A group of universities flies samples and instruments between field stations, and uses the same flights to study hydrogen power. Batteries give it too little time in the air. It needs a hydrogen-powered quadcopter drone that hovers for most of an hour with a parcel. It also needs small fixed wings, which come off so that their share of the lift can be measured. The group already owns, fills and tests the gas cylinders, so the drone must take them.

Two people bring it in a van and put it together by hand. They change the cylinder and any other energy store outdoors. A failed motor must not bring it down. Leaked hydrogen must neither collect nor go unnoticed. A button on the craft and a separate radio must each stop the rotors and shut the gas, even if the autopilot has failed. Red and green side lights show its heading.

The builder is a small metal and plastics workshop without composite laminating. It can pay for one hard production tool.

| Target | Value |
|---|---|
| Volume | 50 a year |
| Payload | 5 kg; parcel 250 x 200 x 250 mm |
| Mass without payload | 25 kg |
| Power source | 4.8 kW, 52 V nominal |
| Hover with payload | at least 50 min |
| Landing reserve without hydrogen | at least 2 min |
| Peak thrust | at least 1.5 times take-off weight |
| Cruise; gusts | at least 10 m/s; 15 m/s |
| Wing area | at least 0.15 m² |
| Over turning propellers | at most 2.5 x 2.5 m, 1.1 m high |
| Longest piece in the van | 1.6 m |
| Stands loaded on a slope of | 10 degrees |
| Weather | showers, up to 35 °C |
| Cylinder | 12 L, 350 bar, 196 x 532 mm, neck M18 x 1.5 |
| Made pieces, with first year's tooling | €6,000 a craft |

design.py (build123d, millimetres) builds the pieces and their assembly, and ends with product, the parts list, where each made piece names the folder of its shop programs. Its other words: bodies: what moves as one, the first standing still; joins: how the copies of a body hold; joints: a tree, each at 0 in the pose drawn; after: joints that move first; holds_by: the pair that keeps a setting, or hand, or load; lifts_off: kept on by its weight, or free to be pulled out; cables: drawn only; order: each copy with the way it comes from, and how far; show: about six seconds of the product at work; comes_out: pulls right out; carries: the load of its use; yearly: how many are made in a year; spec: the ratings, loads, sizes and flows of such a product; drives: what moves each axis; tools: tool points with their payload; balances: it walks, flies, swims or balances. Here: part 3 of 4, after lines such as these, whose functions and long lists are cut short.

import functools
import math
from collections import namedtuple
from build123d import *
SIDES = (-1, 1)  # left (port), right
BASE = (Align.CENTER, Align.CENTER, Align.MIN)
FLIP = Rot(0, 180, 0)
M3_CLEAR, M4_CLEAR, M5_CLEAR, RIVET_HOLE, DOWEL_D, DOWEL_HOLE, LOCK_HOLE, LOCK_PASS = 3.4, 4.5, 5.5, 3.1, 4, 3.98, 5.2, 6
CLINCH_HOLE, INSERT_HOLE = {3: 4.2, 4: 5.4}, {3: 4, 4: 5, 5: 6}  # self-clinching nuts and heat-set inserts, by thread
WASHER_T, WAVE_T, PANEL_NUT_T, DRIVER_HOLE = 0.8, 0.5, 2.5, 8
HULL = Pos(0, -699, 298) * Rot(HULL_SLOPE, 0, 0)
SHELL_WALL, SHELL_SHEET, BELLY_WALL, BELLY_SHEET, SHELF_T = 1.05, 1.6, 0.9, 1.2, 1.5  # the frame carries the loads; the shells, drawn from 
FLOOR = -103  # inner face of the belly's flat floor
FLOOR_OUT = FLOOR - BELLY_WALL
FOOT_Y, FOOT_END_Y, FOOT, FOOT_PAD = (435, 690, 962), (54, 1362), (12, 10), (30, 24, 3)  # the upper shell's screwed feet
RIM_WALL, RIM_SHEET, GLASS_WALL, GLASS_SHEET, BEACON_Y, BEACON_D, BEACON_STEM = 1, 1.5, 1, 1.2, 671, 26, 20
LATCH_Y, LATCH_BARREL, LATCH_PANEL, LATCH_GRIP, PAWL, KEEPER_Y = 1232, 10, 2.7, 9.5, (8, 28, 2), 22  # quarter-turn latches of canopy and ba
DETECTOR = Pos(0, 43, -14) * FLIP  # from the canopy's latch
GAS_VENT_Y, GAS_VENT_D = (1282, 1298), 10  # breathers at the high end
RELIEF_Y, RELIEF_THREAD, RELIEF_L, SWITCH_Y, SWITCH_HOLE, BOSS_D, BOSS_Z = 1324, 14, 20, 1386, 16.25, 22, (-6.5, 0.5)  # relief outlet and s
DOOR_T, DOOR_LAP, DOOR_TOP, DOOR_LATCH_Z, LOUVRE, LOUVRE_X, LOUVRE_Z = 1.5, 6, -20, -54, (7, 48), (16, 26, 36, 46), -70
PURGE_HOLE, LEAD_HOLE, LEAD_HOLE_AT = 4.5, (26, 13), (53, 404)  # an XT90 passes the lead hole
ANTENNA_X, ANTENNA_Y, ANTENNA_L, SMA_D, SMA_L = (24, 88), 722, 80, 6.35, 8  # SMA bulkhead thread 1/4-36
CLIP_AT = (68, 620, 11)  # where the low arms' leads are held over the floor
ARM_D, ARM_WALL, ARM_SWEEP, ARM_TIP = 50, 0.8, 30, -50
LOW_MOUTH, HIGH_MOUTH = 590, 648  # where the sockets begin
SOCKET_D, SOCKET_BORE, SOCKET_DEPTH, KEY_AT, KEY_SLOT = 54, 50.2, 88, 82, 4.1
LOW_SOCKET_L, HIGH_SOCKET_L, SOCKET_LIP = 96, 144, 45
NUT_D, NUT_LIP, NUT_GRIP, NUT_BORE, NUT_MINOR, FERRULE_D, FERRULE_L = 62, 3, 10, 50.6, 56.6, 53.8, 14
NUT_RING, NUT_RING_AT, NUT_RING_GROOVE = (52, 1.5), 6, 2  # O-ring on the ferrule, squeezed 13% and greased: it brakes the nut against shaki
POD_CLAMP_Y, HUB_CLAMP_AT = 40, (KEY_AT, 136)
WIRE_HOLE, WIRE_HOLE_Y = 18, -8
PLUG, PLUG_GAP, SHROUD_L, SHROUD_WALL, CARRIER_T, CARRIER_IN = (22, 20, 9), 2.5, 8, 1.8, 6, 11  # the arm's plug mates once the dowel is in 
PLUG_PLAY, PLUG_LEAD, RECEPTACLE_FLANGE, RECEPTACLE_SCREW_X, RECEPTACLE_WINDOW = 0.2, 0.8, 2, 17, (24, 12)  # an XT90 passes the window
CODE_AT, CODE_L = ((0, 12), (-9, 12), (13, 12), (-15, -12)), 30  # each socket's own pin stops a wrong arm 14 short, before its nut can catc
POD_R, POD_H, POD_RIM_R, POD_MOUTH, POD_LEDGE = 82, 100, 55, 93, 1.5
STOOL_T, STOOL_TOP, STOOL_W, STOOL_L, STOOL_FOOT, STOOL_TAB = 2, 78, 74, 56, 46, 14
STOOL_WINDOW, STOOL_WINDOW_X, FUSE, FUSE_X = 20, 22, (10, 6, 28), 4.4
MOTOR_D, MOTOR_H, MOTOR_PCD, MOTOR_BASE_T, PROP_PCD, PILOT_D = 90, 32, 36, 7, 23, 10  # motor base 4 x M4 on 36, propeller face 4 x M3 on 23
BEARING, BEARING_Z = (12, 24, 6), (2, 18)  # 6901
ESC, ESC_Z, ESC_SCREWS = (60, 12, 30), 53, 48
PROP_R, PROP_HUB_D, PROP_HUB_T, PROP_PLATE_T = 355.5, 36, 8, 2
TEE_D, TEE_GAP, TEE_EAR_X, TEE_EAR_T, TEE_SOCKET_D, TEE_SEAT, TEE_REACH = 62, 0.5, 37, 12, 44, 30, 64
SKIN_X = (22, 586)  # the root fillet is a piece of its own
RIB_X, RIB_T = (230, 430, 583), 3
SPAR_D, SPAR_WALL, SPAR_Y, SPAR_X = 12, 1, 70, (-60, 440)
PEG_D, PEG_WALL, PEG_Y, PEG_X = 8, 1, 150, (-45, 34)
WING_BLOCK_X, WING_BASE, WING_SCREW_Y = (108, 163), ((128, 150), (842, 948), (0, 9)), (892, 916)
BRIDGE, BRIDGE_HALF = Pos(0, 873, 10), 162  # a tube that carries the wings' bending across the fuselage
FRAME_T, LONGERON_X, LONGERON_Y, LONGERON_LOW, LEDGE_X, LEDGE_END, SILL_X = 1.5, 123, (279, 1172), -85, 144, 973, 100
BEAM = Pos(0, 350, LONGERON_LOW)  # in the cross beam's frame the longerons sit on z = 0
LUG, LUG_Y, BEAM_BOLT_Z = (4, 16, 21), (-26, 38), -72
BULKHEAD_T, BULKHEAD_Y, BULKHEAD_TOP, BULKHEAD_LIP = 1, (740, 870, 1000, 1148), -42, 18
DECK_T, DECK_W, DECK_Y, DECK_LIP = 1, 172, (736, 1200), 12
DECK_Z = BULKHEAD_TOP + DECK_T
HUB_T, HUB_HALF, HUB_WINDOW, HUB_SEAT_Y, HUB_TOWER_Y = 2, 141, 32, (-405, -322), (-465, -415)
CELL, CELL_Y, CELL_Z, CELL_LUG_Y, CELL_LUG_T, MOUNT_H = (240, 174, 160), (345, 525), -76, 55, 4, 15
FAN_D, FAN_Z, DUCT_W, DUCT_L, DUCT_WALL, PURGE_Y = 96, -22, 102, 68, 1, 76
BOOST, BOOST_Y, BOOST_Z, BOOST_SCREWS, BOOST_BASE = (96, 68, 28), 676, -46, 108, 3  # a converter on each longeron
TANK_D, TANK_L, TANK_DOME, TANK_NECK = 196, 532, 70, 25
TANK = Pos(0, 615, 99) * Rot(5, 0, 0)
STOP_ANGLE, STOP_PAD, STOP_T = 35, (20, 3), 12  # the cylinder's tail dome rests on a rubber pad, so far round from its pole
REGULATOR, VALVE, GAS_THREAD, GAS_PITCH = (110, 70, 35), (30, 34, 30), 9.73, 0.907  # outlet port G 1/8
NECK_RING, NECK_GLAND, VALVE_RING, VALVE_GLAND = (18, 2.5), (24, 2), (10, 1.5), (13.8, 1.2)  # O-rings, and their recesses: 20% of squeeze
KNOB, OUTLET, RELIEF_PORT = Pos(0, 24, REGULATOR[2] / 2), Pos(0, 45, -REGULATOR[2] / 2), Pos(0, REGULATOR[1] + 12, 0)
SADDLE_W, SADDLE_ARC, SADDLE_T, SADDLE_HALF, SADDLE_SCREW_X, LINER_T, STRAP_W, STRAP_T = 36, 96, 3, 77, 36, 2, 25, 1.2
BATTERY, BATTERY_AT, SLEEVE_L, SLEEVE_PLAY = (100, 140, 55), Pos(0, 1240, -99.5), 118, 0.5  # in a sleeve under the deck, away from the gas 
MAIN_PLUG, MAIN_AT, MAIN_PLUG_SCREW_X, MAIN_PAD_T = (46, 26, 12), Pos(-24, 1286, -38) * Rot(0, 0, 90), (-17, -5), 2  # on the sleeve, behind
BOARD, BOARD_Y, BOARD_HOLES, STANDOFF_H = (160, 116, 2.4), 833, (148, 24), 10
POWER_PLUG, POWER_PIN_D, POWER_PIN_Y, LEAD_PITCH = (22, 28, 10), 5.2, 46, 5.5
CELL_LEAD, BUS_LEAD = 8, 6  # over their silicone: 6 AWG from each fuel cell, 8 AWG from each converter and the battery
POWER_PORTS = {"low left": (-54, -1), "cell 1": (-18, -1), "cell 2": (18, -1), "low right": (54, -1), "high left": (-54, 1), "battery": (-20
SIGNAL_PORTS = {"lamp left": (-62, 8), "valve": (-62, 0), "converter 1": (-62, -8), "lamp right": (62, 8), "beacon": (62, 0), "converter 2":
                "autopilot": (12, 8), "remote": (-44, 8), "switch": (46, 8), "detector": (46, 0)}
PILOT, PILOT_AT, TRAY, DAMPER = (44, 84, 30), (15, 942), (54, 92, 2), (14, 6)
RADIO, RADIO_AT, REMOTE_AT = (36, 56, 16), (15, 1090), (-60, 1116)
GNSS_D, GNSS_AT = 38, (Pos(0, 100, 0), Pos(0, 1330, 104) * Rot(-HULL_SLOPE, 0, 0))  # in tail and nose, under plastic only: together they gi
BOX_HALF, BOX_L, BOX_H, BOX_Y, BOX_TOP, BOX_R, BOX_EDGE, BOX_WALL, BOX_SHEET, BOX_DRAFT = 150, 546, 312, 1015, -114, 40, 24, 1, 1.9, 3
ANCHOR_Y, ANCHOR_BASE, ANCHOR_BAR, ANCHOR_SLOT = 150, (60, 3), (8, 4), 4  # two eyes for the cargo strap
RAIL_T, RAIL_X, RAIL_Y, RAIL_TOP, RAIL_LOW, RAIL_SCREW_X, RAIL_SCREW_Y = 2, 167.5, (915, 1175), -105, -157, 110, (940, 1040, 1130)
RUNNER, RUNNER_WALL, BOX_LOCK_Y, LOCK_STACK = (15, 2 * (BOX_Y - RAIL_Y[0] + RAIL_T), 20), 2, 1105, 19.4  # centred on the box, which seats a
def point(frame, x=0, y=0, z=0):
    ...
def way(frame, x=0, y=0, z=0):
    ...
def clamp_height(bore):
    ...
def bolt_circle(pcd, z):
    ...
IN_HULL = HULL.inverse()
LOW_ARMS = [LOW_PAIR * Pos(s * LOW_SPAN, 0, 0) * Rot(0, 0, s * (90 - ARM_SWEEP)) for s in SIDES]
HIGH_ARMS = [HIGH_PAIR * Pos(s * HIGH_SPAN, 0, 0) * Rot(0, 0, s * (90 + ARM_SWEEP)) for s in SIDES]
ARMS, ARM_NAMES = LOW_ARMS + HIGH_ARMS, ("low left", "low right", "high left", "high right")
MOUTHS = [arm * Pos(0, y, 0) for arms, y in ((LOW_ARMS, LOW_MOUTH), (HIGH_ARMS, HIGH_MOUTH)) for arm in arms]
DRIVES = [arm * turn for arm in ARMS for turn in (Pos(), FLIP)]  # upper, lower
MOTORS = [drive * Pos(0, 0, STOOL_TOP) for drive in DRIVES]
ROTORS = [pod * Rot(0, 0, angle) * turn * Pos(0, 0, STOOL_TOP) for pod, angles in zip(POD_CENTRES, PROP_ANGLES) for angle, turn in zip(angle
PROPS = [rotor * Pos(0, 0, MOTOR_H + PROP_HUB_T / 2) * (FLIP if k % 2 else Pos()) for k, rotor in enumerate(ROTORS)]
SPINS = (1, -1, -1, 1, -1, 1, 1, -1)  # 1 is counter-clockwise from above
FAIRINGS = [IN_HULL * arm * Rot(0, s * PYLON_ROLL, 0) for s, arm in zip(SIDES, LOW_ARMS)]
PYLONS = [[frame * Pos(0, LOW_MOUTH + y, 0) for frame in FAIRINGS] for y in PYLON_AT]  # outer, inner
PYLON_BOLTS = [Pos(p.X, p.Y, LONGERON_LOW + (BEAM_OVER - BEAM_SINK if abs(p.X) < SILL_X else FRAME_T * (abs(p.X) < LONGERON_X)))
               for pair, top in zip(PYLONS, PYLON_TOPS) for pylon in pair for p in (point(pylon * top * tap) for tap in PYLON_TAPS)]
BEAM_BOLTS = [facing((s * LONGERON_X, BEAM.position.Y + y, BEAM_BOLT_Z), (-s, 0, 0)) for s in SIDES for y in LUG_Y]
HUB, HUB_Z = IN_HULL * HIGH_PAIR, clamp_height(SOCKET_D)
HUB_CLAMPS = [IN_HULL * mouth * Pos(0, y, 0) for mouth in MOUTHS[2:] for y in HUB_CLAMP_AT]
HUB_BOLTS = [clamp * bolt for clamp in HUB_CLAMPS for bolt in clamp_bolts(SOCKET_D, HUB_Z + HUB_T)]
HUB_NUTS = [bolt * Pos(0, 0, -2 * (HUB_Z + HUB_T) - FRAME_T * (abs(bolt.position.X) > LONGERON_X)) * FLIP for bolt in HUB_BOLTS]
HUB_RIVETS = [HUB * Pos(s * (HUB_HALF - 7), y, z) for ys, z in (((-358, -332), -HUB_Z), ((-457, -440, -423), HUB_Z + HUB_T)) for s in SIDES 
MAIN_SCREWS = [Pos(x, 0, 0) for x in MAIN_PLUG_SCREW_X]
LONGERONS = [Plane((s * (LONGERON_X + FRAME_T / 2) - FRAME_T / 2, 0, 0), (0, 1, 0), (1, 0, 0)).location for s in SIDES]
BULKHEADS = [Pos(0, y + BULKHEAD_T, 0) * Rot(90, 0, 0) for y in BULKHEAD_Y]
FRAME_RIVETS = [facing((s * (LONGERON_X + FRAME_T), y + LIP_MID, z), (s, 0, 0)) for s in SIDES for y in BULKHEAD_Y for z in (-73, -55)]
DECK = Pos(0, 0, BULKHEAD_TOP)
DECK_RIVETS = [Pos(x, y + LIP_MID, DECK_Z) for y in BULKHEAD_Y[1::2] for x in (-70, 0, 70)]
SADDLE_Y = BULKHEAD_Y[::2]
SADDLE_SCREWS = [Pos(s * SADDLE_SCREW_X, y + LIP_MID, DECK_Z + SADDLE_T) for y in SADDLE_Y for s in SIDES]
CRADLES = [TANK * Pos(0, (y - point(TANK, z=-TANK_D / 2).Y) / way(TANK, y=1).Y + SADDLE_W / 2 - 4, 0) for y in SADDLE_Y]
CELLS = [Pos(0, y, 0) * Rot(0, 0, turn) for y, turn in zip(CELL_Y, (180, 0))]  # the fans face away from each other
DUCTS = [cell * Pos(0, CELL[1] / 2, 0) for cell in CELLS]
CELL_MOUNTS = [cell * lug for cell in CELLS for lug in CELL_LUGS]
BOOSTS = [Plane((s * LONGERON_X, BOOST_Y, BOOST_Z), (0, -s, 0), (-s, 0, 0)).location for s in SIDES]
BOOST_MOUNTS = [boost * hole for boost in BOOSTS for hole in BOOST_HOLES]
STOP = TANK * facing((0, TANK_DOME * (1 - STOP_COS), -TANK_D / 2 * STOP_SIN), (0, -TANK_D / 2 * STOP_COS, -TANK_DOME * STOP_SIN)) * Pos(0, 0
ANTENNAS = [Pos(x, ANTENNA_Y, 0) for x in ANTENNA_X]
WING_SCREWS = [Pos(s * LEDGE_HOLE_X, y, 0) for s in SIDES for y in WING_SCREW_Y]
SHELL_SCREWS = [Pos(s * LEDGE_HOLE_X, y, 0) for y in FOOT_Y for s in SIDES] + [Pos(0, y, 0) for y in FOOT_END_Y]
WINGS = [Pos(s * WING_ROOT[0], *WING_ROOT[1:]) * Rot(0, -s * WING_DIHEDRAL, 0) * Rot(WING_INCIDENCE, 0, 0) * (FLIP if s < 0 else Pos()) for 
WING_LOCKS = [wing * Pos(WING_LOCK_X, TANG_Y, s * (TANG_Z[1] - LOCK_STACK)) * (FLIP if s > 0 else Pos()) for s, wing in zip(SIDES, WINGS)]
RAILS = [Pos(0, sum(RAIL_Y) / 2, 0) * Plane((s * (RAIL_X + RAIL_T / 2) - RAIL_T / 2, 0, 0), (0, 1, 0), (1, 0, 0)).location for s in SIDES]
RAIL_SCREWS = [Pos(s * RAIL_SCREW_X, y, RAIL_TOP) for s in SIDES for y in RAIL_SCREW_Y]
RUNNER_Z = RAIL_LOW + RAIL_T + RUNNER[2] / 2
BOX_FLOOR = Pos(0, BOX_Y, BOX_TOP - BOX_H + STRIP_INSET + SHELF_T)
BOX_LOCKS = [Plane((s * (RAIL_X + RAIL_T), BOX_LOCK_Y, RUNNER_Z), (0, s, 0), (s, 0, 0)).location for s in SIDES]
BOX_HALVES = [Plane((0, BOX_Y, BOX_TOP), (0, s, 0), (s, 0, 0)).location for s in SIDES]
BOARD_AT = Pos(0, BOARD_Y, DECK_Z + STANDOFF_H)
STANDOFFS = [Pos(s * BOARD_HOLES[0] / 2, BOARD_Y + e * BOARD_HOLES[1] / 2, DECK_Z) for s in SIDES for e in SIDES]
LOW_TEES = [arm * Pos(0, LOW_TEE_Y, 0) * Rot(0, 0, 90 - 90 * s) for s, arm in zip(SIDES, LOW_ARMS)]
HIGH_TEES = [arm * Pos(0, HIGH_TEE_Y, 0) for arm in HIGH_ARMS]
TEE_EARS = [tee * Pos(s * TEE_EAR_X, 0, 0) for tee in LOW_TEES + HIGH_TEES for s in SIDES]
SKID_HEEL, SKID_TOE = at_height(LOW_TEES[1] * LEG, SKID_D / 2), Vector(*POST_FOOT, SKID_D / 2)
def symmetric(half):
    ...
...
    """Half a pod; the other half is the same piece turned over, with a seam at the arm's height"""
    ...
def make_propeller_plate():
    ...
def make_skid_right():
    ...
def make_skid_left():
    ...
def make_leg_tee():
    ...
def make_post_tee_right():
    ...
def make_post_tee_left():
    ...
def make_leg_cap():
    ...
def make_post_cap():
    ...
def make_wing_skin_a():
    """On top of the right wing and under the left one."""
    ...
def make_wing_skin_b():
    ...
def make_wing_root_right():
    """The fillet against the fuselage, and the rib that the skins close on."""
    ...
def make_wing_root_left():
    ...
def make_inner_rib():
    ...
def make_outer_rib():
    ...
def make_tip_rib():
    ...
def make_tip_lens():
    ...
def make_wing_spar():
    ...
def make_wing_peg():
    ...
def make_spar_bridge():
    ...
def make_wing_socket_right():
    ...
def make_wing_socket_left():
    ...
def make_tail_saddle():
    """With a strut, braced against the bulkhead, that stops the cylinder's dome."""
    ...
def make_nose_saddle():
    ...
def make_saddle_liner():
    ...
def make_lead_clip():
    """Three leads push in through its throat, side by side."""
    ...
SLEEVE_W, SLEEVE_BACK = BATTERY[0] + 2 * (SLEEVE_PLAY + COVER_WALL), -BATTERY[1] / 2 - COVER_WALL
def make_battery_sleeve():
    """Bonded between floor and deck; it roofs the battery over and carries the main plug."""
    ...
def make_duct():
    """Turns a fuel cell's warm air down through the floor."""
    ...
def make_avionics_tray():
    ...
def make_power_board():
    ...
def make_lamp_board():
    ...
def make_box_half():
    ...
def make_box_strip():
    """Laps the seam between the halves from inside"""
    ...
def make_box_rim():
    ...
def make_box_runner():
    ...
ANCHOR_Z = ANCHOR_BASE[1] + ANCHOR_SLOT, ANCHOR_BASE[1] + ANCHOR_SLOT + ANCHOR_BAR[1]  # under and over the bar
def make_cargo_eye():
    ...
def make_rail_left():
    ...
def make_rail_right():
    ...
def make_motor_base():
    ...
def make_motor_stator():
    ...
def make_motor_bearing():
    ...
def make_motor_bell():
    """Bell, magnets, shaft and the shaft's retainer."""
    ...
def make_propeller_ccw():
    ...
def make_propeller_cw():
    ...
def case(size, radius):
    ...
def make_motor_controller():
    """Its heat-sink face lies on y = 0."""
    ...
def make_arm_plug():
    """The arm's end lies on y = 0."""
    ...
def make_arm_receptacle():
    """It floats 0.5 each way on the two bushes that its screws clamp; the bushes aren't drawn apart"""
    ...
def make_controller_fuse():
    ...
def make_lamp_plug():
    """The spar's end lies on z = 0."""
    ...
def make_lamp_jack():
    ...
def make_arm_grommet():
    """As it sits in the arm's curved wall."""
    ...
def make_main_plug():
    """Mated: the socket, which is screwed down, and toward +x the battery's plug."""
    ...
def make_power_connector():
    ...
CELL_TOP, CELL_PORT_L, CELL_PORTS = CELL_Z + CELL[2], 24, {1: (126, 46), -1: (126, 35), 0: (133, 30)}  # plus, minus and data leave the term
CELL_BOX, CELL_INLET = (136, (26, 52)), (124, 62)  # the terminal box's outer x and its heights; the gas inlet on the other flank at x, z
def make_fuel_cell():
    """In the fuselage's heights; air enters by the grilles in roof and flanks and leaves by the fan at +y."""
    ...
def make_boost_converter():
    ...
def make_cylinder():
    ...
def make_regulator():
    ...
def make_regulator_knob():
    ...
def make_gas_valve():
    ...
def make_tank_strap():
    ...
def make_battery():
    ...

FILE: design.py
def make_battery_strap():
    """Round the sleeve's back and the battery's front."""
    with BuildPart() as strap:
        with BuildSketch(Plane.XY.offset(6)):
            for t, mode in ((STRAP_T, Mode.ADD), (0, Mode.SUBTRACT)):
                add(symmetric([(SLEEVE_W / 2 + t, SLEEVE_BACK - t), (SLEEVE_W / 2 + t, BATTERY[1] / 2 + t, 6 + t)]), mode=mode)
        extrude(amount=STRAP_W)
    return strap.part


def make_cargo_strap():
    """Drawn tight between its eyes; let out, it goes over the parcel."""
    with BuildPart() as strap:
        for t, mode in ((STRAP_T, Mode.ADD), (0, Mode.SUBTRACT)):
            block(about(STRAP_W), about(2 * (ANCHOR_Y + t) + ANCHOR_BAR[0]), (ANCHOR_Z[0] - t, ANCHOR_Z[1] + t), mode)
        block(about(STRAP_W + 4), about(40), (ANCHOR_Z[1], ANCHOR_Z[1] + 8))  # cam buckle
    return strap.part


def make_relief_outlet():
    """Its flange lies on z = 0; the rain cap isn't drawn"""
    return turned([(6, -RELIEF_L), (12, -RELIEF_L), (12, -12), (RELIEF_THREAD, -12), (RELIEF_THREAD, 0), (19, 0), (19, 3, 1), (6, 3)])


def make_breather():
    return turned([(0, -4), (GAS_VENT_D + 0.2, -4), (GAS_VENT_D + 0.2, 0), (15, 0), (15, 2.5, 2), (0, 2.5)])


def make_antenna():
    """Its shoulder lies on z = 0."""
    return turned([(0, -ANTENNA_L), (6, -ANTENNA_L, 2), (8, -16), (11, -14), (11, 0), (SMA_D, 0), (SMA_D, SMA_L), (0, SMA_L)])


def make_stop_pad():
    return turned([(0, -STOP_PAD[1]), (STOP_PAD[0], -STOP_PAD[1]), (STOP_PAD[0], 0), (0, 0)])


def make_autopilot():
    with BuildPart() as pilot:
        add(case((*PILOT[:2], 16), 4))
        add(case((38, 38, PILOT[2]), 3))
    return pilot.part


def make_damper():
    return turned([(0, 0), (DAMPER[0], 0), DAMPER, (0, DAMPER[1])])


def make_radio():
    return case(RADIO, 3)


def make_satellite_receiver():
    return turned([(0, 0), (GNSS_D, 0), (GNSS_D, 14, 5), (0, 14)])


def make_hydrogen_detector():
    return case((24, 20, 10), 2)


BUTTON_BARREL = 16  # barrel thread, major diameter
BUTTON_HEAD = 18  # head diameter
BUTTON_HEAD_H = 2  # head height
BUTTON_BUTTON = 12  # button diameter
BUTTON_RAISE = 0.3  # how far the button stands above the head
BUTTON_TRAVEL = 2.5  # button travel
BUTTON_THREAD_L = 15  # threaded length behind the panel's front
BUTTON_DEPTH = 26  # depth behind the panel's front, without the tabs
BUTTON_TABS = [[-4.0, 0], [0, 0], [4.0, 0]]  # tabs' places, x and y
BUTTON_TAB_L = 7  # tab length
BUTTON_NUT = 18  # nut across flats
BUTTON_SEAL = 0.5  # flat seal under the head, as squeezed
BUTTON_PANEL = BOSS_Z[1] - BOSS_Z[0] + BUTTON_SEAL  # panel thickness for which the nut is drawn
BUTTON_RING = []  # diameter of the light ring, on lit sizes


def make_button_body():
    with BuildPart() as body:
        with Locations((0, 0, BUTTON_HEAD_H / 2)):
            Cylinder(BUTTON_HEAD / 2, BUTTON_HEAD_H)
        chamfer(body.edges().sort_by(Axis.Z)[-1], 0.8)
        with Locations((0, 0, -BUTTON_THREAD_L / 2)):
            Cylinder(BUTTON_BARREL / 2, BUTTON_THREAD_L)
        with Locations((0, 0, -BUTTON_DEPTH / 2)):
            Cylinder(BUTTON_BARREL / 2 - 1, BUTTON_DEPTH)  # plastic switch block
        with Locations(*[(x, y, -BUTTON_DEPTH - BUTTON_TAB_L / 2) for x, y in BUTTON_TABS]):
            Box(0.5, 2.2 if BUTTON_BARREL < 14 else 2.8, BUTTON_TAB_L)
        with Locations(*[Location((x, y, -BUTTON_DEPTH - BUTTON_TAB_L + 2), (0, 90, 0)) for x, y in BUTTON_TABS]):
            Cylinder(0.6, 1, mode=Mode.SUBTRACT)
        for ring in BUTTON_RING:  # light ring round the button
            with Locations((0, 0, BUTTON_HEAD_H)):
                Cylinder(ring / 2, 0.5, mode=Mode.SUBTRACT)
        with Locations((0, 0, BUTTON_HEAD_H - 2.6 - BUTTON_TRAVEL)):
            Cylinder(BUTTON_BUTTON / 2 + 0.1, 9, align=(Align.CENTER, Align.CENTER, Align.MIN), mode=Mode.SUBTRACT)
    return body.part


def make_button_button():
    with BuildPart() as button:
        with Locations((0, 0, BUTTON_HEAD_H - 2.5)):
            Cylinder(BUTTON_BUTTON / 2, 2.5 + BUTTON_RAISE, align=(Align.CENTER, Align.CENTER, Align.MIN))
        fillet(button.edges().sort_by(Axis.Z)[-1], 0.25)
    return button.part


def make_button_nut():
    with BuildPart() as nut:
        with BuildSketch(Plane.XY.offset(-BUTTON_PANEL)):
            RegularPolygon(BUTTON_NUT / 2, 6, major_radius=False)
            Circle(BUTTON_BARREL / 2 + 0.04, mode=Mode.SUBTRACT)
        extrude(amount=-3)
    return nut.part


def make_button_seal():
    return sleeve(BUTTON_BARREL, BUTTON_HEAD, -BUTTON_SEAL, 0)


DETENT_PIN_D = 5  # pin diameter
DETENT_PIN_GRIP = 20  # grip length, shoulder to ball
DETENT_PIN_TIP = 6  # length past the grip
DETENT_PIN_BALL = 2  # ball diameter
DETENT_PIN_OUT = 0.45  # how far the ball stands out
DETENT_PIN_SHOULDER = 8  # shoulder diameter
DETENT_PIN_ST = 2  # shoulder thickness
DETENT_PIN_TAB = 8  # height of the flattened end above the shoulder
DETENT_PIN_TT = 3  # thickness of the flattened end
DETENT_PIN_EYE = 2.4  # hole for the ring
DETENT_PIN_WIRE = 1.5  # ring wire
DETENT_PIN_RING = 22  # ring, outer diameter


def make_detent_pin_pin():
    up, down = (Align.CENTER, Align.CENTER, Align.MIN), (Align.CENTER, Align.CENTER, Align.MAX)
    with BuildPart() as pin:
        Cylinder(DETENT_PIN_D / 2, DETENT_PIN_ST + DETENT_PIN_TAB, align=up)
        fillet(pin.edges().sort_by(Axis.Z)[-1], 0.8)
        with Locations((DETENT_PIN_TT / 2 + DETENT_PIN_D, 0, DETENT_PIN_ST), (-DETENT_PIN_TT / 2 - DETENT_PIN_D, 0, DETENT_PIN_ST)):  # flats at the end
            Box(2 * DETENT_PIN_D, 2 * DETENT_PIN_D, DETENT_PIN_TAB, align=up, mode=Mode.SUBTRACT)
        with Locations(Location((0, 0, DETENT_PIN_ST + DETENT_PIN_TAB - DETENT_PIN_EYE / 2 - 1.5), (0, 90, 0))):
            Cylinder(DETENT_PIN_EYE / 2, 2 * DETENT_PIN_D, mode=Mode.SUBTRACT)
        Cylinder(DETENT_PIN_SHOULDER / 2, DETENT_PIN_ST, align=up)
        chamfer(pin.edges().filter_by(GeomType.CIRCLE).group_by(SortBy.RADIUS)[-1], 0.3)
        Cylinder(DETENT_PIN_D / 2, DETENT_PIN_GRIP + DETENT_PIN_TIP, align=down)
        chamfer(pin.edges().sort_by(Axis.Z)[0], 0.15 * DETENT_PIN_D)
        with Locations((DETENT_PIN_D / 2 + DETENT_PIN_OUT - DETENT_PIN_BALL / 2, 0, -DETENT_PIN_GRIP - DETENT_PIN_BALL / 2)):
            Sphere(DETENT_PIN_BALL / 2)
    return pin.part


def make_detent_pin_ring():
    with BuildPart() as ring:
        middle = DETENT_PIN_ST + DETENT_PIN_TAB - DETENT_PIN_EYE / 2 - 1.5 + (DETENT_PIN_RING - DETENT_PIN_WIRE) / 2
        with Locations(Location((0, 0, middle), (90, 0, 0))):
            Torus((DETENT_PIN_RING - DETENT_PIN_WIRE) / 2, DETENT_PIN_WIRE / 2)
    return ring.part


def screw(d, length, head, high, key=0, crown=0.3):
    with BuildPart() as part:
        add(turned([(0, -length), (d - 0.8, -length), (d, 0.4 - length), (d, 0), (head, 0), (head, high, crown), (0, high)]))
        if key:
            with BuildSketch(Plane.XY.offset(high)):
                RegularPolygon(key / 2, 6, major_radius=False)
            extrude(amount=-0.6 * high, mode=Mode.SUBTRACT)
    return part.part


def make_cap_screw(length):
    return screw(4, length, 7, 4, 3)


def make_button_screw(d, length):
    return screw(d, length, 1.9 * d, 0.55 * d, d / 2 + 0.5, 0.45 * d)


LATCH_SHAFT, LATCH_SQUARE, LATCH_HEAD, LATCH_WING = 6, 4, (15, 1.5), (4, 24, 7)


def make_latch_housing():
    bore_d, end = LATCH_SHAFT + 0.1, 0.05 - LATCH_GRIP
    return turned([(bore_d, end), (LATCH_BARREL, end), (LATCH_BARREL, 0), (LATCH_HEAD[0], 0), (*LATCH_HEAD, 1), (bore_d, LATCH_HEAD[1])])


def make_latch_knob():
    """Also the grip by which the cover is lifted."""
    with BuildPart() as knob:
        with Locations((0, 0, LATCH_HEAD[1] + 0.05)):
            Box(*LATCH_WING, align=BASE)
        fillet(knob.edges().filter_by(Axis.X).group_by(Axis.Z)[-1], 4)
        rod(ORIGIN, 12, LATCH_HEAD[1] + 0.05, LATCH_HEAD[1] + 2)
        rod(ORIGIN, LATCH_SHAFT, -LATCH_GRIP, LATCH_HEAD[1] + 1)
        block(about(LATCH_SQUARE), about(LATCH_SQUARE), (-LATCH_GRIP - PAWL[2], -LATCH_GRIP))
    return knob.part


def make_latch_pawl():
    with BuildPart() as pawl:
        with BuildSketch(Plane.XY.offset(-LATCH_GRIP)):
            add(symmetric([(PAWL[0] / 2, -PAWL[0] / 2, 3), (PAWL[0] / 2, PAWL[1], 3)]))
            Rectangle(LATCH_SQUARE, LATCH_SQUARE, mode=Mode.SUBTRACT)
        extrude(amount=-PAWL[2])
    return pawl.part


WING_SCREW_D = 5  # thread's major diameter
WING_SCREW_PITCH = 0.8  # thread pitch, coarse
WING_SCREW_L = 20  # length under the boss
WING_SCREW_E = 26  # across the wings
WING_SCREW_H = 13  # height of the wings over the seat
WING_SCREW_M = 6.5  # height of the boss
WING_SCREW_D2 = 11  # boss diameter at the seat
WING_SCREW_D3 = 9  # boss diameter at the top
WING_SCREW_G = 2.8  # wing thickness at the middle plane


def make_wing_screw_screw():
    lobe = 0.165 * WING_SCREW_E
    with BuildPart() as screw:
        with Locations((0, 0, WING_SCREW_M / 2)):
            Cone(WING_SCREW_D2 / 2, WING_SCREW_D3 / 2, WING_SCREW_M)
        for side in (-1, 1):
            with BuildSketch(Plane.XZ):
                with Locations((side * (WING_SCREW_E / 2 - lobe), WING_SCREW_H - lobe)):
                    Circle(lobe)
                with Locations((side * WING_SCREW_D3 / 4, 0.55 * WING_SCREW_M)):
                    Rectangle(WING_SCREW_D3 / 4, 0.7 * WING_SCREW_M)
                make_hull()
            extrude(amount=WING_SCREW_G / 2, both=True, taper=8)  # cast, so thinner away from the middle plane
        with Locations((0, 0, -WING_SCREW_L / 2)):
            Cylinder(WING_SCREW_D / 2, WING_SCREW_L)
        chamfer(screw.edges().group_by(Axis.Z)[0], 0.6 * WING_SCREW_PITCH)
    return screw.part


RUBBER_BUFFER_D = 15  # diameter
RUBBER_BUFFER_H = 15  # height over the plates, without studs
RUBBER_BUFFER_THREAD = 4  # thread, major diameter
RUBBER_BUFFER_PLATE = 1.5  # thickness of the plates
RUBBER_BUFFER_LOW_STUD = [10]  # stud below the lower plate, none in kind C
RUBBER_BUFFER_LOW_NUT = []  # depth of the tapped hole in the lower plate, none in kinds A and B
RUBBER_BUFFER_TOP_STUD = [10]  # stud above the upper plate, none in kinds B and C
RUBBER_BUFFER_TOP_NUT = []  # depth of the tapped hole in the upper plate, none in kind A


def rubber_buffer_helper(studs, nuts):
    low = (Align.CENTER, Align.CENTER, Align.MIN)
    with BuildPart() as plate:
        Cylinder(RUBBER_BUFFER_D / 2 - 0.3, RUBBER_BUFFER_PLATE, align=low)
        for length in studs:
            with Locations((0, 0, -length)):
                Cylinder(RUBBER_BUFFER_THREAD / 2, length + 0.1, align=low)
            chamfer(plate.faces().sort_by(Axis.Z)[0].edges(), 0.12 * RUBBER_BUFFER_THREAD)
        for depth in nuts:  # a closed bush, riveted in the plate and buried in the rubber
            Cylinder(0.78 * RUBBER_BUFFER_THREAD, depth + 1, align=low)
            Cylinder(RUBBER_BUFFER_THREAD / 2, depth, align=low, mode=Mode.SUBTRACT)
    return plate.part


def make_rubber_buffer_lower_plate():
    return rubber_buffer_helper(RUBBER_BUFFER_LOW_STUD, RUBBER_BUFFER_LOW_NUT)


def make_rubber_buffer_rubber_body():
    with BuildPart() as rubber:
        with Locations((0, 0, RUBBER_BUFFER_H / 2)):
            Cylinder(RUBBER_BUFFER_D / 2, RUBBER_BUFFER_H - 2 * RUBBER_BUFFER_PLATE)
        for depth in RUBBER_BUFFER_LOW_NUT:
            Cylinder(0.78 * RUBBER_BUFFER_THREAD + 0.02, 2 * depth + 2.04, mode=Mode.SUBTRACT)
        for depth in RUBBER_BUFFER_TOP_NUT:
            with Locations((0, 0, RUBBER_BUFFER_H)):
                Cylinder(0.78 * RUBBER_BUFFER_THREAD + 0.02, 2 * depth + 2.04, mode=Mode.SUBTRACT)
    return rubber.part


def make_rubber_buffer_upper_plate():
    with BuildPart() as plate:
        with Locations(Location((0, 0, RUBBER_BUFFER_H), (180, 0, 0))):
            add(rubber_buffer_helper(RUBBER_BUFFER_TOP_STUD, RUBBER_BUFFER_TOP_NUT))
    return plate.part


def make_o_ring(inside, cord):
    with BuildPart() as ring:
        Torus((inside + cord) / 2, cord / 2)
    return ring.part


def hexagon(flats, high, d):
    with BuildPart() as part:
        with BuildSketch():
            RegularPolygon(flats / 2, 6, major_radius=False)
            Circle(d / 2, mode=Mode.SUBTRACT)
        extrude(amount=high)
    return part.part


def make_panel_nut(d, flats):
    return hexagon(flats, PANEL_NUT_T, d)


def make_lock_nut():
    with BuildPart() as nut:
        add(hexagon(7, 3.2, 4))
        add(turned([(4, 3.2), (6.6, 3.2), (5.6, 5), (4, 5)]))
    return nut.part


HEXAGON_STANDOFF_M = 3  # thread, major diameter
HEXAGON_STANDOFF_L = 10  # length
HEXAGON_STANDOFF_AF = 5.5  # width across flats
HEXAGON_STANDOFF_DEPTH = 5.0  # thread depth from each end; half of L where it runs right through


def make_hexagon_standoff_standoff():
    up = (Align.CENTER, Align.CENTER, Align.MIN)
    with BuildPart() as standoff:
        Cylinder(0.59 * HEXAGON_STANDOFF_AF, HEXAGON_STANDOFF_L, align=up)
        chamfer(standoff.edges().filter_by(GeomType.CIRCLE), 0.08 * HEXAGON_STANDOFF_AF)  # turned ends, which cut the hexagon's corners
        with BuildSketch():
            RegularPolygon(HEXAGON_STANDOFF_AF / 2, 6, major_radius=False, rotation=30)
        extrude(amount=HEXAGON_STANDOFF_L, mode=Mode.INTERSECT)
        with Locations((0, 0, 0), (0, 0, HEXAGON_STANDOFF_L - HEXAGON_STANDOFF_DEPTH)):
            Cylinder(HEXAGON_STANDOFF_M / 2, HEXAGON_STANDOFF_DEPTH, align=up, mode=Mode.SUBTRACT)  # threads, at their major diameter
    return standoff.part


def sleeve(inside, outside, start, end):
    return turned([(inside, start), (outside, start), (outside, end), (inside, end)])


def make_insert(d, length):
    return sleeve(d, INSERT_HOLE[d], -length, 0)


def make_washer():
    return sleeve(4.3, 9, 0, WASHER_T)


def make_wave_washer():
    return sleeve(5.3, 10, 0, WAVE_T)


ALUMINIUM_SPACER_D = 8  # outer diameter
ALUMINIUM_SPACER_BORE = 4.3  # plain bore, or the thread's major diameter
ALUMINIUM_SPACER_L = 20  # length
ALUMINIUM_SPACER_EDGE = 0.2  # edge break outside
ALUMINIUM_SPACER_LEAD = 0.15  # chamfer of the bore


def make_aluminium_spacer_sleeve():
    with BuildPart() as sleeve:
        Cylinder(ALUMINIUM_SPACER_D / 2, ALUMINIUM_SPACER_L, align=(Align.CENTER, Align.CENTER, Align.MIN))
        chamfer(sleeve.edges().filter_by(GeomType.CIRCLE), ALUMINIUM_SPACER_EDGE)
        Cylinder(ALUMINIUM_SPACER_BORE / 2, ALUMINIUM_SPACER_L, align=(Align.CENTER, Align.CENTER, Align.MIN), mode=Mode.SUBTRACT)
        chamfer(sleeve.edges().filter_by(GeomType.CIRCLE).sort_by(SortBy.RADIUS)[:2], ALUMINIUM_SPACER_LEAD)
    return sleeve.part


def make_clinch_nut(d, body, high):
    return turned([(d, -0.9), (CLINCH_HOLE[d], -0.9), (CLINCH_HOLE[d], 0), (body, 0), (body, high), (d, high)])


def make_dowel(length):
    return turned([(0, 0), (DOWEL_D - 0.8, 0), (DOWEL_D, 0.4), (DOWEL_D, length - 0.4), (DOWEL_D - 0.8, length), (0, length)])


def make_rivet(grip):
    head = [(0, 1.8), (3.6, 1.8, 2), (5.25, 0), (3, 0)]
    return turned(head + [(d, -grip - z, *r) for d, z, *r in reversed(head)])


# ---------------------------------------------------------------- assembly

def aboard(places, piece):
    """Copies at places in the fuselage's frame."""
    return [HULL * place * piece for place in places]


def each(frames, places, piece):
    return [frame * place * piece for frame in frames for place in places]


def aloft(places, piece):
    """Copies on both wings."""
    return each([HULL * wing for wing in WINGS], places, piece)


NECK = TANK * Pos(0, TANK_L, 0)
VALVE_AT = NECK * OUTLET * Pos(0, 0, -VALVE[2])
PILOT_BASE = Pos(*PILOT_AT, DECK_Z + DAMPER[1] + TRAY[2])
TIP_LAMP = Pos(SKIN_X[1], SPAR_Y, 0) * ACROSS
PLUG_AT = Pos(0, SOCKET_DEPTH, 0)
SWITCH, RELIEF = on_crown(SWITCH_Y) * Pos(0, 0, BOSS_Z[1] + BUTTON_SEAL), on_crown(RELIEF_Y) * Pos(0, 0, BOSS_Z[1])
LAMP_PLUG = Pos(SPAR_X[0], SPAR_Y, 0) * ALONG_X
LATCH, DOOR_LATCH = HULL * on_crown(LATCH_Y), HULL * on_bow(DOOR_LATCH_Z)
LATCHES = [latch * Pos(0, 0, LATCH_SEAT) for latch in (LATCH, DOOR_LATCH)]
CANOPY_OUT, CANOPY_TRAVEL, DOOR_TRAVEL = way(HULL * Rot(12, 0, 0), y=1), 560, 120
RING_DOWN = Pos(0, 0, 7.3) * Rot(80, 0, 0) * Pos(0, 0, -7.3)

if __name__ == "__main__":
    assembly = Compound(children=[
        HULL * make_upper_shell(),  # Upper shell-1
        HULL * make_belly(),  # Belly-1
        HULL * Pos(0, 0, -SHELF_T) * make_seam_shelf(),  # Seam shelf-1
        HULL * Pos(0, 0, -SHELF_T) * make_seam_bow(),  # Seam bow-1
        *aboard(foot_places(FOOT_Y[0]), make_rear_foot()),  # Rear foot
        *aboard(foot_places(FOOT_Y[1]), make_middle_foot()),  # Middle foot
        *aboard(foot_places(FOOT_Y[2]), make_front_foot()),  # Front foot
        *aboard(foot_places(FOOT_END_Y[0]), make_tail_foot()),  # Tail foot
        *aboard(foot_places(FOOT_END_Y[1]), make_nose_foot()),  # Nose foot
        *aboard([p * FLIP for p in SHELL_SCREWS], make_insert(4, 8)),  # Foot insert
        *aboard([p * Pos(0, 0, -SHELF_T - FRAME_T * bool(p.position.X)) * FLIP for p in SHELL_SCREWS], make_cap_screw(10)),  # Foot screw
        HULL * make_canopy_rim(),  # Canopy rim-1
        HULL * make_canopy(),  # Canopy-1
        HULL * make_canopy_tongue(),  # Canopy tongue-1
        HULL * make_canopy_seal(),  # Canopy seal-1
        LATCH * make_latch_block(),  # Latch block-1
        LATCH * DETECTOR * make_hydrogen_detector(),  # Hydrogen detector-1
        HULL * on_crown(BEACON_Y) * make_beacon_lens(),  # Beacon lens-1
        *aboard([on_crown(y) for y in GAS_VENT_Y], make_breather()),  # Breather
        HULL * on_crown(RELIEF_Y) * make_relief_boss(),  # Relief boss-1
        HULL * RELIEF * make_relief_outlet(),  # Relief outlet-1
        HULL * on_crown(RELIEF_Y) * Pos(0, 0, BOSS_Z[0]) * FLIP * make_panel_nut(RELIEF_THREAD, 17),  # Relief nut-1
        HULL * on_crown(SWITCH_Y) * make_switch_boss(),  # Switch boss-1
        HULL * GNSS_AT[1] * make_receiver_shelf(),  # Receiver shelf-1
        HULL * make_battery_door(),  # Battery door-1
        DOOR_LATCH * make_door_keeper(),  # Door keeper-1
        HULL * LONGERONS[0] * make_longeron_left(),  # Longeron left-1
        HULL * LONGERONS[1] * make_longeron_right(),  # Longeron right-1
        *aboard(BULKHEADS, make_bulkhead()),  # Bulkhead
        *aboard(FRAME_RIVETS, make_rivet(FRAME_T + BULKHEAD_T)),  # Frame rivet
        HULL * DECK * make_deck(),  # Deck-1
        *aboard(DECK_RIVETS, make_rivet(BULKHEAD_T + DECK_T)),  # Deck rivet
        HULL * BEAM * make_cross_beam(),  # Cross beam-1
        *aboard(BEAM_BOLTS, make_button_screw(4, 12)),  # Beam screw
        *aboard([p * Pos(0, 0, -FRAME_T - LUG[0]) * FLIP for p in BEAM_BOLTS], make_lock_nut()),  # Beam nut
        *aboard(PYLONS[0], make_outer_pylon()),  # Outer pylon
        *aboard(PYLONS[1], make_inner_pylon()),  # Inner pylon
        *aboard(PYLON_BOLTS[:4], make_cap_screw(12)),  # Outer pylon screw
        *aboard(PYLON_BOLTS[4:], make_cap_screw(25)),  # Inner pylon screw
        HULL * FAIRINGS[0] * make_pylon_fairing_left(),  # Pylon fairing left-1
        HULL * FAIRINGS[1] * make_pylon_fairing_right(),  # Pylon fairing right-1
        HULL * HUB_PLATES[0] * make_lower_hub_plate(),  # Lower hub plate-1
        HULL * HUB_PLATES[1] * make_upper_hub_plate(),  # Upper hub plate-1
        *aboard(HUB_CLAMPS, make_hub_clamp()),  # Hub clamp
        *aboard(HUB_BOLTS, make_cap_screw(75)),  # Hub bolt
        *aboard(HUB_NUTS, make_lock_nut()),  # Hub nut
        *aboard(HUB_RIVETS, make_rivet(FRAME_T + HUB_T)),  # Hub rivet
        *each(MOUTHS[:2], [ALONG_Y], make_low_socket()),  # Low socket
        *each(MOUTHS[2:], [ALONG_Y], make_high_socket()),  # High socket
        *each(MOUTHS, [Pos(0, KEY_AT, -HUB_Z)], make_dowel(12)),  # Key dowel
        MOUTHS[2] * make_root_collar_left(),  # Root collar left-1
        MOUTHS[3] * make_root_collar_right(),  # Root collar right-1
        *each(LOW_ARMS, [ORIGIN], make_low_arm()),  # Low arm
        *each(HIGH_ARMS, [ORIGIN], make_high_arm()),  # High arm
        *each(MOUTHS, [Pos(0, -FERRULE_L, 0) * ALONG_Y], make_ferrule()),  # Ferrule
        *each(MOUTHS, [Pos(0, -FERRULE_L - NUT_LIP, 0) * ALONG_Y], make_union_nut()),  # Union nut
        *each(MOUTHS, [Pos(0, NUT_RING_AT - FERRULE_L, 0) * ALONG_Y], make_o_ring(*NUT_RING)),  # Nut ring
        MOUTHS[0] * PLUG_AT * Pos(0, -CARRIER_IN, 0) * make_plug_carrier_a(),  # Plug carrier A-1
        MOUTHS[1] * PLUG_AT * Pos(0, -CARRIER_IN, 0) * make_plug_carrier_b(),  # Plug carrier B-1
        MOUTHS[2] * PLUG_AT * Pos(0, -CARRIER_IN, 0) * make_plug_carrier_c(),  # Plug carrier C-1
        MOUTHS[3] * PLUG_AT * Pos(0, -CARRIER_IN, 0) * make_plug_carrier_d(),  # Plug carrier D-1
        *each(MOUTHS, [PLUG_AT], make_receptacle_carrier()),  # Receptacle carrier
        *each([mouth * PLUG_AT * pin for mouth, pin in zip(MOUTHS, CODE_PINS)], [Pos(0, 0, CARRIER_T - 1 - CODE_L)], make_dowel(CODE_L)),  # Code pin
        *each(MOUTHS, [PLUG_AT * p for p in RECEPTACLE_SCREWS], make_insert(3, 4)),  # Receptacle insert
        *each(MOUTHS, [PLUG_AT * p * Pos(0, 0, RECEPTACLE_FLANGE) for p in RECEPTACLE_SCREWS], make_button_screw(3, 6)),  # Receptacle screw
        *each(MOUTHS, [PLUG_AT], make_arm_plug()),  # Arm plug
        *each(MOUTHS, [PLUG_AT], make_arm_receptacle()),  # Arm receptacle
        *each(DRIVES, [ORIGIN], make_arm_grommet()),  # Arm grommet
        *each(ARMS, [Pos(0, s * POD_CLAMP_Y, 0) for s in SIDES], make_pod_clamp()),  # Pod clamp
        *each(ARMS, [Pos(0, -POD_CLAMP_Y, -clamp_height(ARM_D))], make_dowel(8)),  # Pod dowel
        *each(DRIVES, [STOOL], make_motor_stool()),  # Motor stool
        *each(DRIVES, [STOOL * p * FLIP for p in POD_SCREWS], make_clinch_nut(3, 6.3, 1.5)),  # Stool nut
        *each(ARMS, POD_BOLTS, make_cap_screw(70)),  # Pod bolt
        *each(DRIVES[1::2], POD_BOLTS, make_lock_nut()),  # Pod nut
        *each(MOTORS, [ORIGIN], make_motor_base()),  # Motor base
        *each(MOTORS, [ORIGIN], make_motor_stator()),  # Motor stator
        *each(MOTORS, [Pos(0, 0, z) for z in BEARING_Z], make_motor_bearing()),  # Motor bearing
        *each(ROTORS, [ORIGIN], make_motor_bell()),  # Motor bell
        *each(MOTORS, [p * FLIP for p in bolt_circle(MOTOR_PCD, -STOOL_T)], make_button_screw(4, 8)),  # Motor screw
        *each(DRIVES, [Pos(0, STOOL_L / 2 - STOOL_T, ESC_Z)], make_motor_controller()),  # Motor controller
        *each(DRIVES, ESC_BOLTS, make_button_screw(3, 8)),  # Controller screw
        *each(DRIVES, [Pos(FUSE_X, STOOL_T - STOOL_L / 2, ESC_Z)], make_controller_fuse()),  # Controller fuse
        *each(DRIVES, [ORIGIN], make_pod_shell()),  # Pod shell
        *each(DRIVES, [p * Pos(0, 0, POD_H) for p in POD_SCREWS], make_button_screw(3, 30)),  # Shell screw
        *each([p for p, spin in zip(PROPS, SPINS) if spin > 0], [ORIGIN], make_propeller_ccw()),  # Propeller CCW
        *each([p for p, spin in zip(PROPS, SPINS) if spin < 0], [ORIGIN], make_propeller_cw()),  # Propeller CW
        *each(ROTORS, [Pos(0, 0, MOTOR_H + PROP_HUB_T)], make_propeller_plate()),  # Propeller plate
        *each(ROTORS, bolt_circle(PROP_PCD, MOTOR_H + PROP_HUB_T + PROP_PLATE_T), make_button_screw(3, 16)),  # Propeller screw
        Pos(-SKID_HEEL.X, SKID_HEEL.Y, SKID_HEEL.Z) * make_skid_left(),  # Skid left-1

        Pos(SKID_HEEL) * make_skid_right(),  # Skid right-1
        *each(LOW_TEES, [ORIGIN], make_leg_tee()),  # Leg tee
        HIGH_TEES[0] * make_post_tee_left(),  # Post tee left-1
        HIGH_TEES[1] * make_post_tee_right(),  # Post tee right-1
        *each(LOW_TEES, [ORIGIN], make_leg_cap()),  # Leg cap
        *each(HIGH_TEES, [ORIGIN], make_post_cap()),  # Post cap
        *each(TEE_EARS, [Pos(0, 0, -TEE_GAP)], make_insert(5, 10)),  # Tee insert
        *each(TEE_EARS, [Pos(0, 0, TEE_GAP + TEE_EAR_T)], make_wave_washer()),  # Tee washer
        *each(TEE_EARS, [Pos(0, 0, TEE_GAP + TEE_EAR_T + WAVE_T) * Rot(0, 0, 90)], make_wing_screw_screw()),  # Tee screw
        *each(LATCHES, [ORIGIN], make_latch_housing()),  # Latch housing
        *each(LATCHES, [Pos(0, 0, -LATCH_PANEL) * FLIP], make_panel_nut(LATCH_BARREL, 12)),  # Latch nut
        *each(LATCHES, [ORIGIN], make_latch_knob()),  # Latch knob
        *each(LATCHES, [ORIGIN], make_latch_pawl()),  # Latch pawl
        *aloft([ORIGIN], make_wing_skin_a()),  # Wing skin A
        *aloft([ORIGIN], make_wing_skin_b()),  # Wing skin B
        HULL * WINGS[0] * make_wing_root_left(),  # Wing root left-1
        HULL * WINGS[1] * make_wing_root_right(),  # Wing root right-1
        *aloft([Pos(0, SPAR_Y, 0)], make_wing_spar()),  # Wing spar
        *aloft([Pos(0, PEG_Y, 0)], make_wing_peg()),  # Wing peg
        *aloft([LAMP_PLUG], make_lamp_plug()),  # Lamp plug
        *aloft([LAMP_PLUG], make_lamp_jack()),  # Lamp jack
        *aloft([Pos(RIB_X[0], 0, 0) * ACROSS], make_inner_rib()),  # Inner rib
        *aloft([Pos(RIB_X[1], 0, 0) * ACROSS], make_outer_rib()),  # Outer rib
        *aloft([Pos(RIB_X[2], 0, 0) * ACROSS], make_tip_rib()),  # Tip rib
        HULL * WINGS[0] * make_tip_lens(),  # Red tip lens-1
        HULL * WINGS[1] * make_tip_lens(),  # Green tip lens-1
        *aboard([*(wing * TIP_LAMP for wing in WINGS), on_crown(BEACON_Y)], make_lamp_board()),  # Lamp board
        HULL * make_wing_socket_left(),  # Wing socket left-1
        HULL * make_wing_socket_right(),  # Wing socket right-1
        HULL * BRIDGE * make_spar_bridge(),  # Spar bridge-1
        *aboard(WING_LOCKS + BOX_LOCKS, make_detent_pin_pin()),  # Lock pin
        *aboard([lock * RING_DOWN for lock in WING_LOCKS + BOX_LOCKS], make_detent_pin_ring()),  # Lock pin ring
        *aboard(CELLS, make_fuel_cell()),  # Fuel cell
        *aboard(DUCTS, make_duct()),  # Duct
        *aboard(BOOSTS, make_boost_converter()),  # Boost converter
        *aboard([p * Pos(0, 0, BOOST_BASE) for p in BOOST_MOUNTS], make_button_screw(4, 8)),  # Converter screw
        *aboard([p * Pos(0, 0, -FRAME_T) * FLIP for p in BOOST_MOUNTS], make_clinch_nut(4, 7.9, 2)),  # Converter nut
        *aboard(CELL_MOUNTS, make_rubber_buffer_lower_plate()),  # Mount lower plate
        *aboard(CELL_MOUNTS, make_rubber_buffer_rubber_body()),  # Mount rubber
        *aboard(CELL_MOUNTS, make_rubber_buffer_upper_plate()),  # Mount upper plate
        *aboard([p * Pos(0, 0, MOUNT_H + CELL_LUG_T) for p in CELL_MOUNTS], make_lock_nut()),  # Mount nut
        *aboard([p * Pos(0, 0, WING_BASE[2][1]) for p in WING_SCREWS] + SADDLE_SCREWS, make_washer()),  # Washer
        *aboard([p * Pos(0, 0, WING_BASE[2][1] + WASHER_T) for p in WING_SCREWS], make_cap_screw(16)),  # Ledge screw
        *aboard([p * Pos(0, 0, -SHELF_T - FRAME_T) * FLIP for p in CELL_MOUNTS + WING_SCREWS], make_clinch_nut(4, 7.9, 2)),  # Clinch nut
        HULL * Pos(0, SADDLE_Y[0], DECK_Z) * make_tail_saddle(),  # Tail saddle-1
        HULL * Pos(0, SADDLE_Y[1], DECK_Z) * make_nose_saddle(),  # Nose saddle-1
        *aboard([p * Pos(0, 0, -SADDLE_T - DECK_T - BULKHEAD_T) * FLIP for p in SADDLE_SCREWS], make_cap_screw(12)),  # Saddle screw
        *aboard([p * Pos(0, 0, WASHER_T) for p in SADDLE_SCREWS], make_lock_nut()),  # Saddle nut
        *aboard(CRADLES, make_saddle_liner()),  # Saddle liner
        HULL * STOP * make_stop_pad(),  # Stop pad-1
        *aboard([cradle * Pos(0, 4, 0) for cradle in CRADLES], make_tank_strap()),  # Tank strap
        HULL * TANK * make_cylinder(),  # Hydrogen cylinder-1
        HULL * NECK * make_regulator(),  # Regulator-1
        HULL * NECK * KNOB * make_regulator_knob(),  # Regulator knob-1
        HULL * VALVE_AT * make_gas_valve(),  # Gas valve-1
        HULL * NECK * Pos(0, -NECK_GLAND[1] / 2, 0) * ALONG_Y * make_o_ring(*NECK_RING),  # Neck ring-1
        HULL * NECK * OUTLET * Pos(0, 0, VALVE_GLAND[1] / 2) * make_o_ring(*VALVE_RING),  # Valve ring-1
        HULL * MAIN_AT * make_main_plug(),  # Main plug-1
        *aboard([MAIN_AT * p * Pos(0, 0, -MAIN_PAD_T) * FLIP for p in MAIN_SCREWS], make_button_screw(3, 6)),  # Main plug screw
        *aboard([Pos(s * CLIP_AT[0], CLIP_AT[1], FLOOR + CLIP_AT[2]) * Rot(0, 0, 90 - 90 * s) for s in SIDES], make_lead_clip()),  # Lead clip
        HULL * BATTERY_AT * make_battery_sleeve(),  # Battery sleeve-1
        HULL * BATTERY_AT * make_battery(),  # Battery-1
        HULL * BATTERY_AT * make_battery_strap(),  # Battery strap-1
        HULL * BOARD_AT * make_power_board(),  # Power board-1
        *aboard([BOARD_AT * Pos(x, edge * (BOARD[1] / 2 - 4), BOARD[2]) for name, (x, edge) in POWER_PORTS.items() if name != "battery"], make_power_connector()),  # Power connector
        *aboard(STANDOFFS, make_hexagon_standoff_standoff()),  # Standoff
        *aboard([p * end for end in (Pos(0, 0, -DECK_T) * FLIP, Pos(0, 0, STANDOFF_H + BOARD[2])) for p in STANDOFFS], make_button_screw(3, 6)),  # Board screw
        *aboard([Pos(PILOT_AT[0] + s * 18, PILOT_AT[1] + e * 36, DECK_Z) for s in SIDES for e in SIDES], make_damper()),  # Damper
        HULL * PILOT_BASE * Pos(0, 0, -TRAY[2]) * make_avionics_tray(),  # Avionics tray-1
        HULL * PILOT_BASE * make_autopilot(),  # Autopilot-1
        HULL * Pos(*RADIO_AT, DECK_Z) * make_radio(),  # Radio-1
        HULL * Pos(*REMOTE_AT, DECK_Z) * make_radio(),  # Stop receiver-1
        *aboard([p * Pos(0, 0, FLOOR_OUT) for p in ANTENNAS], make_antenna()),  # Antenna
        *aboard([p * Pos(0, 0, FLOOR) for p in ANTENNAS], make_panel_nut(SMA_D, 9)),  # Antenna nut
        *aboard(GNSS_AT, make_satellite_receiver()),  # Satellite receiver
        HULL * SWITCH * make_button_body(),  # Arming switch-1
        HULL * SWITCH * make_button_button(),  # Switch button-1
        HULL * SWITCH * make_button_seal(),  # Switch seal-1
        HULL * SWITCH * make_button_nut(),  # Switch nut-1
        HULL * RAILS[0] * make_rail_left(),  # Rail left-1
        HULL * RAILS[1] * make_rail_right(),  # Rail right-1
        *aboard(RAIL_SCREWS, make_aluminium_spacer_sleeve()),  # Rail spacer
        *aboard([p * Pos(0, 0, -RAIL_T) * FLIP for p in RAIL_SCREWS], make_button_screw(4, 30)),  # Rail screw
        *aboard([p * Pos(0, 0, LONGERON_LOW + FRAME_T - RAIL_TOP) for p in RAIL_SCREWS], make_lock_nut()),  # Rail nut
        *aboard(BOX_HALVES, make_box_half()),  # Box half
        HULL * BOX_HALVES[1] * make_box_strip(),  # Box strip-1
        HULL * Pos(0, BOX_Y, BOX_TOP) * make_box_rim(),  # Box rim-1
        *aboard([Pos(s * (BOX_HALF + RUNNER[0] / 2), BOX_Y, RUNNER_Z) for s in SIDES], make_box_runner()),  # Box runner
        *aboard([BOX_FLOOR * Pos(0, s * ANCHOR_Y, 0) for s in SIDES], make_cargo_eye()),  # Cargo eye
        HULL * BOX_FLOOR * make_cargo_strap(),  # Cargo strap-1
    ])


# ---------------------------------------------------------------- harness

def cable(d, colour, corners, frame=HULL):
    """A lead laid through corners, each rounded as widely as its straights allow."""
    spots = [point(frame, *c) for c in corners]
    runs = [b - a for a, b in zip(spots, spots[1:])]
    need = [0, *(math.tan(math.radians(a.get_angle(b)) / 2) + 0.01 for a, b in zip(runs, runs[1:])), 0]
    through = [(spots[0], runs[0])]
    for k in range(1, len(runs)):
        back = need[k] * min(6 * d + 10, *(0.94 * runs[i].length / (need[i] + need[i + 1]) for i in (k - 1, k)))
        through += [(spots[k] - runs[k - 1].normalized() * back, runs[k - 1]), (spots[k] + runs[k].normalized() * back, runs[k])]
    through.append((spots[-1], runs[-1]))
    for k in range(len(through) - 2, -1, -2):  # ties along each long straight
        (a, run), (b, _) = through[k:k + 2]
        marks = [m / (b - a).length for m in (25, 75, 175) if 2.5 * m < (b - a).length]
        through[k + 1:k + 1] = [(a + (b - a) * m, run) for m in marks + [1 - m for m in marks[::-1]]]
    return {"d": d, "finish": colour + " rubber", "through": [["frame", list(p), list(v.normalized())] for p, v in through]}


POLES_OF = ((1, "red"), (-1, "black"))
PORT_Z = BOARD_AT.position.Z + BOARD[2] + POWER_PLUG[2] / 2
LOOM_Z = PORT_Z + 13  # over the board's parts


def power_port(name, pole, out=0):
    x, edge = POWER_PORTS[name]
    return x + pole * LEAD_PITCH, BOARD_Y + edge * (BOARD[1] / 2 - 4 + POWER_PLUG[1] / 2 + out), PORT_Z


def signal_port(name, pole=0):
    """The pin, and the corner over it."""
    x, y = SIGNAL_PORTS[name]
    return [(x - 1.25 * pole, BOARD_Y + y, z) for z in (PORT_Z - 4, PORT_Z + 18 + 1.5 * pole)]


def pilot_port(x, end, z, out):
    """A plug in the autopilot's aft (-1) or fore (1) end, and a corner so far out from it."""
    return [point(PILOT_BASE, x, end * (PILOT[1] / 2 + far), z) for far in (0, out)]


def arm_leads(k):
    """From the power board and the autopilot to an arm's connector, on through their fuses to its two controllers, and from each to its motor."""
    s, name, mouth, leads = SIDES[k % 2], ARM_NAMES[k], IN_HULL * MOUTHS[k], []
    plug_y = (LOW_MOUTH if k < 2 else HIGH_MOUTH) + SOCKET_DEPTH - PLUG_GAP - PLUG[1]
    for pole, colour, d in ((1, "red", 4.4), (-1, "black", 4.4), (0, "grey", 3)):
        off, tail = pole * LEAD_PITCH, SOCKET_DEPTH + CARRIER_T
        if k < 2:
            corners = [point(mouth, off, tail), point(mouth, off, tail + 16), *((s * x + off, y, FLOOR + CLIP_AT[2]) for x, y in ((LEAD_HOLE_AT[0], LEAD_HOLE_AT[1] + 6), (CLIP_AT[0], 590), (CLIP_AT[0], 670)))]
            corners += [power_port(name, pole, 50), power_port(name, pole)] if pole else [(s * 40, 720, LOOM_Z), (s * 34, 835, LOOM_Z), *pilot_port(s * 18, -1, 12, 14)[::-1]]
        else:
            corners = [point(mouth, -off, tail), point(mouth, -off, HIGH_SOCKET_L + 14), (s * 42 + off, 1062, PORT_Z + 10), (s * 54 + off, 1025, PORT_Z + 2)]
            corners = corners + [power_port(name, pole, 40), power_port(name, pole)] if pole else corners[:2] + pilot_port(s * 18, 1, 12, 62)[::-1]
        leads.append(cable(d, colour, corners))
        for up in (1, -1):
            x, z = off * 0.8, up * 2.2
            riser, fuse, esc = [(x, plug_y, z), (x, WIRE_HOLE_Y, z)], STOOL_T + FUSE[1] - STOOL_L / 2, STOOL_L / 2 - STOOL_T - ESC[1]
            level = lambda ys, over: [(x, y, up * (ESC_Z + over)) for y in ys]
            runs = [riser + level((WIRE_HOLE_Y, fuse), -8), level((fuse, esc), 8)] if pole > 0 else [riser + level((WIRE_HOLE_Y, esc), 0)]
            leads += [cable(3.2 if pole else 2, colour, run, ARMS[k]) for run in runs]
    for drive in DRIVES[2 * k:2 * k + 2]:
        for i, colour in enumerate(("yellow", "blue", "orange")):
            y, z = 16.5 + 3.3 * i, STOOL_TOP + 5
            leads.append(cable(2.8, colour, [(ESC[0] / 2, y, ESC_Z), (49, y, ESC_Z), (49, y, z), (math.sqrt(38 ** 2 - y * y), y, z)], drive))
    return leads


def cell_leads(k):
    """A fuel cell's two poles through its converter to the board, their data leads, its hydrogen hose and its purge hose."""
    s, y, port, clear, leads = SIDES[k], CELL_Y[k], f"cell {k + 1}", CELL_Y[1] + CELL[1] / 2 + 6, []
    start = lambda pole, end: [(s * CELL_PORTS[pole][0], along, CELL_PORTS[pole][1]) for along in (y + CELL_PORT_L / 2, end)]
    for pole, colour in POLES_OF:
        into, out, plug = BOOST_Y + pole * LEAD_PITCH, BOOST_Y + 14 + s * pole * LEAD_PITCH, power_port(port, pole)
        drop = [(s * (LONGERON_X - BOOST[2] / 2), into, z) for z in (CELL_PORTS[pole][1], BOOST_Z + BOOST[1] / 2)]
        leads.append(cable(CELL_LEAD, colour, [*start(pole, clear), *drop]))
        leads.append(cable(BUS_LEAD, colour, [(s * (LONGERON_X - BOOST[2]), out, PORT_Z), (plug[0], out, PORT_Z), plug]))
    leads.append(cable(2, "grey", [(s * 112, BOOST_Y + BOOST[0] / 2, PORT_Z), (s * 112, 790, PORT_Z), *signal_port(f"converter {k + 1}")[::-1]]))
    leads.append(cable(2.5, "grey", [*start(0, clear), (s * 72, 672, 0), (s * 10, 705, LOOM_Z), (s * 10, 845, LOOM_Z), *pilot_port(s * 9, -1, 13, 14)[::-1]]))
    outlet = lambda out: point(VALVE_AT, -s * (VALVE[0] / 2 + out), 0, VALVE[2] / 2)
    inlet = [(-s * CELL_INLET[0], along, CELL_INLET[1]) for along in (700, y + CELL_PORT_L / 2)]
    leads.append(cable(6, "blue", [outlet(0), outlet(60), (-s * 110, 1110, 108), (-s * 108, 800, 104), *inlet]))
    return leads + [cable(4, "white", [point(CELLS[k], 0, PURGE_Y, z) for z in (CELL_Z - 6, FLOOR_OUT - 2)])]


def relief_hose():
    """Braided PTFE, from the cylinder's relief device out through the nose."""
    return cable(10, "grey", [*(point(NECK * RELIEF_PORT, y=out) for out in (0, 18)), *(point(RELIEF, z=-RELIEF_L - out) for out in (32, 0))])
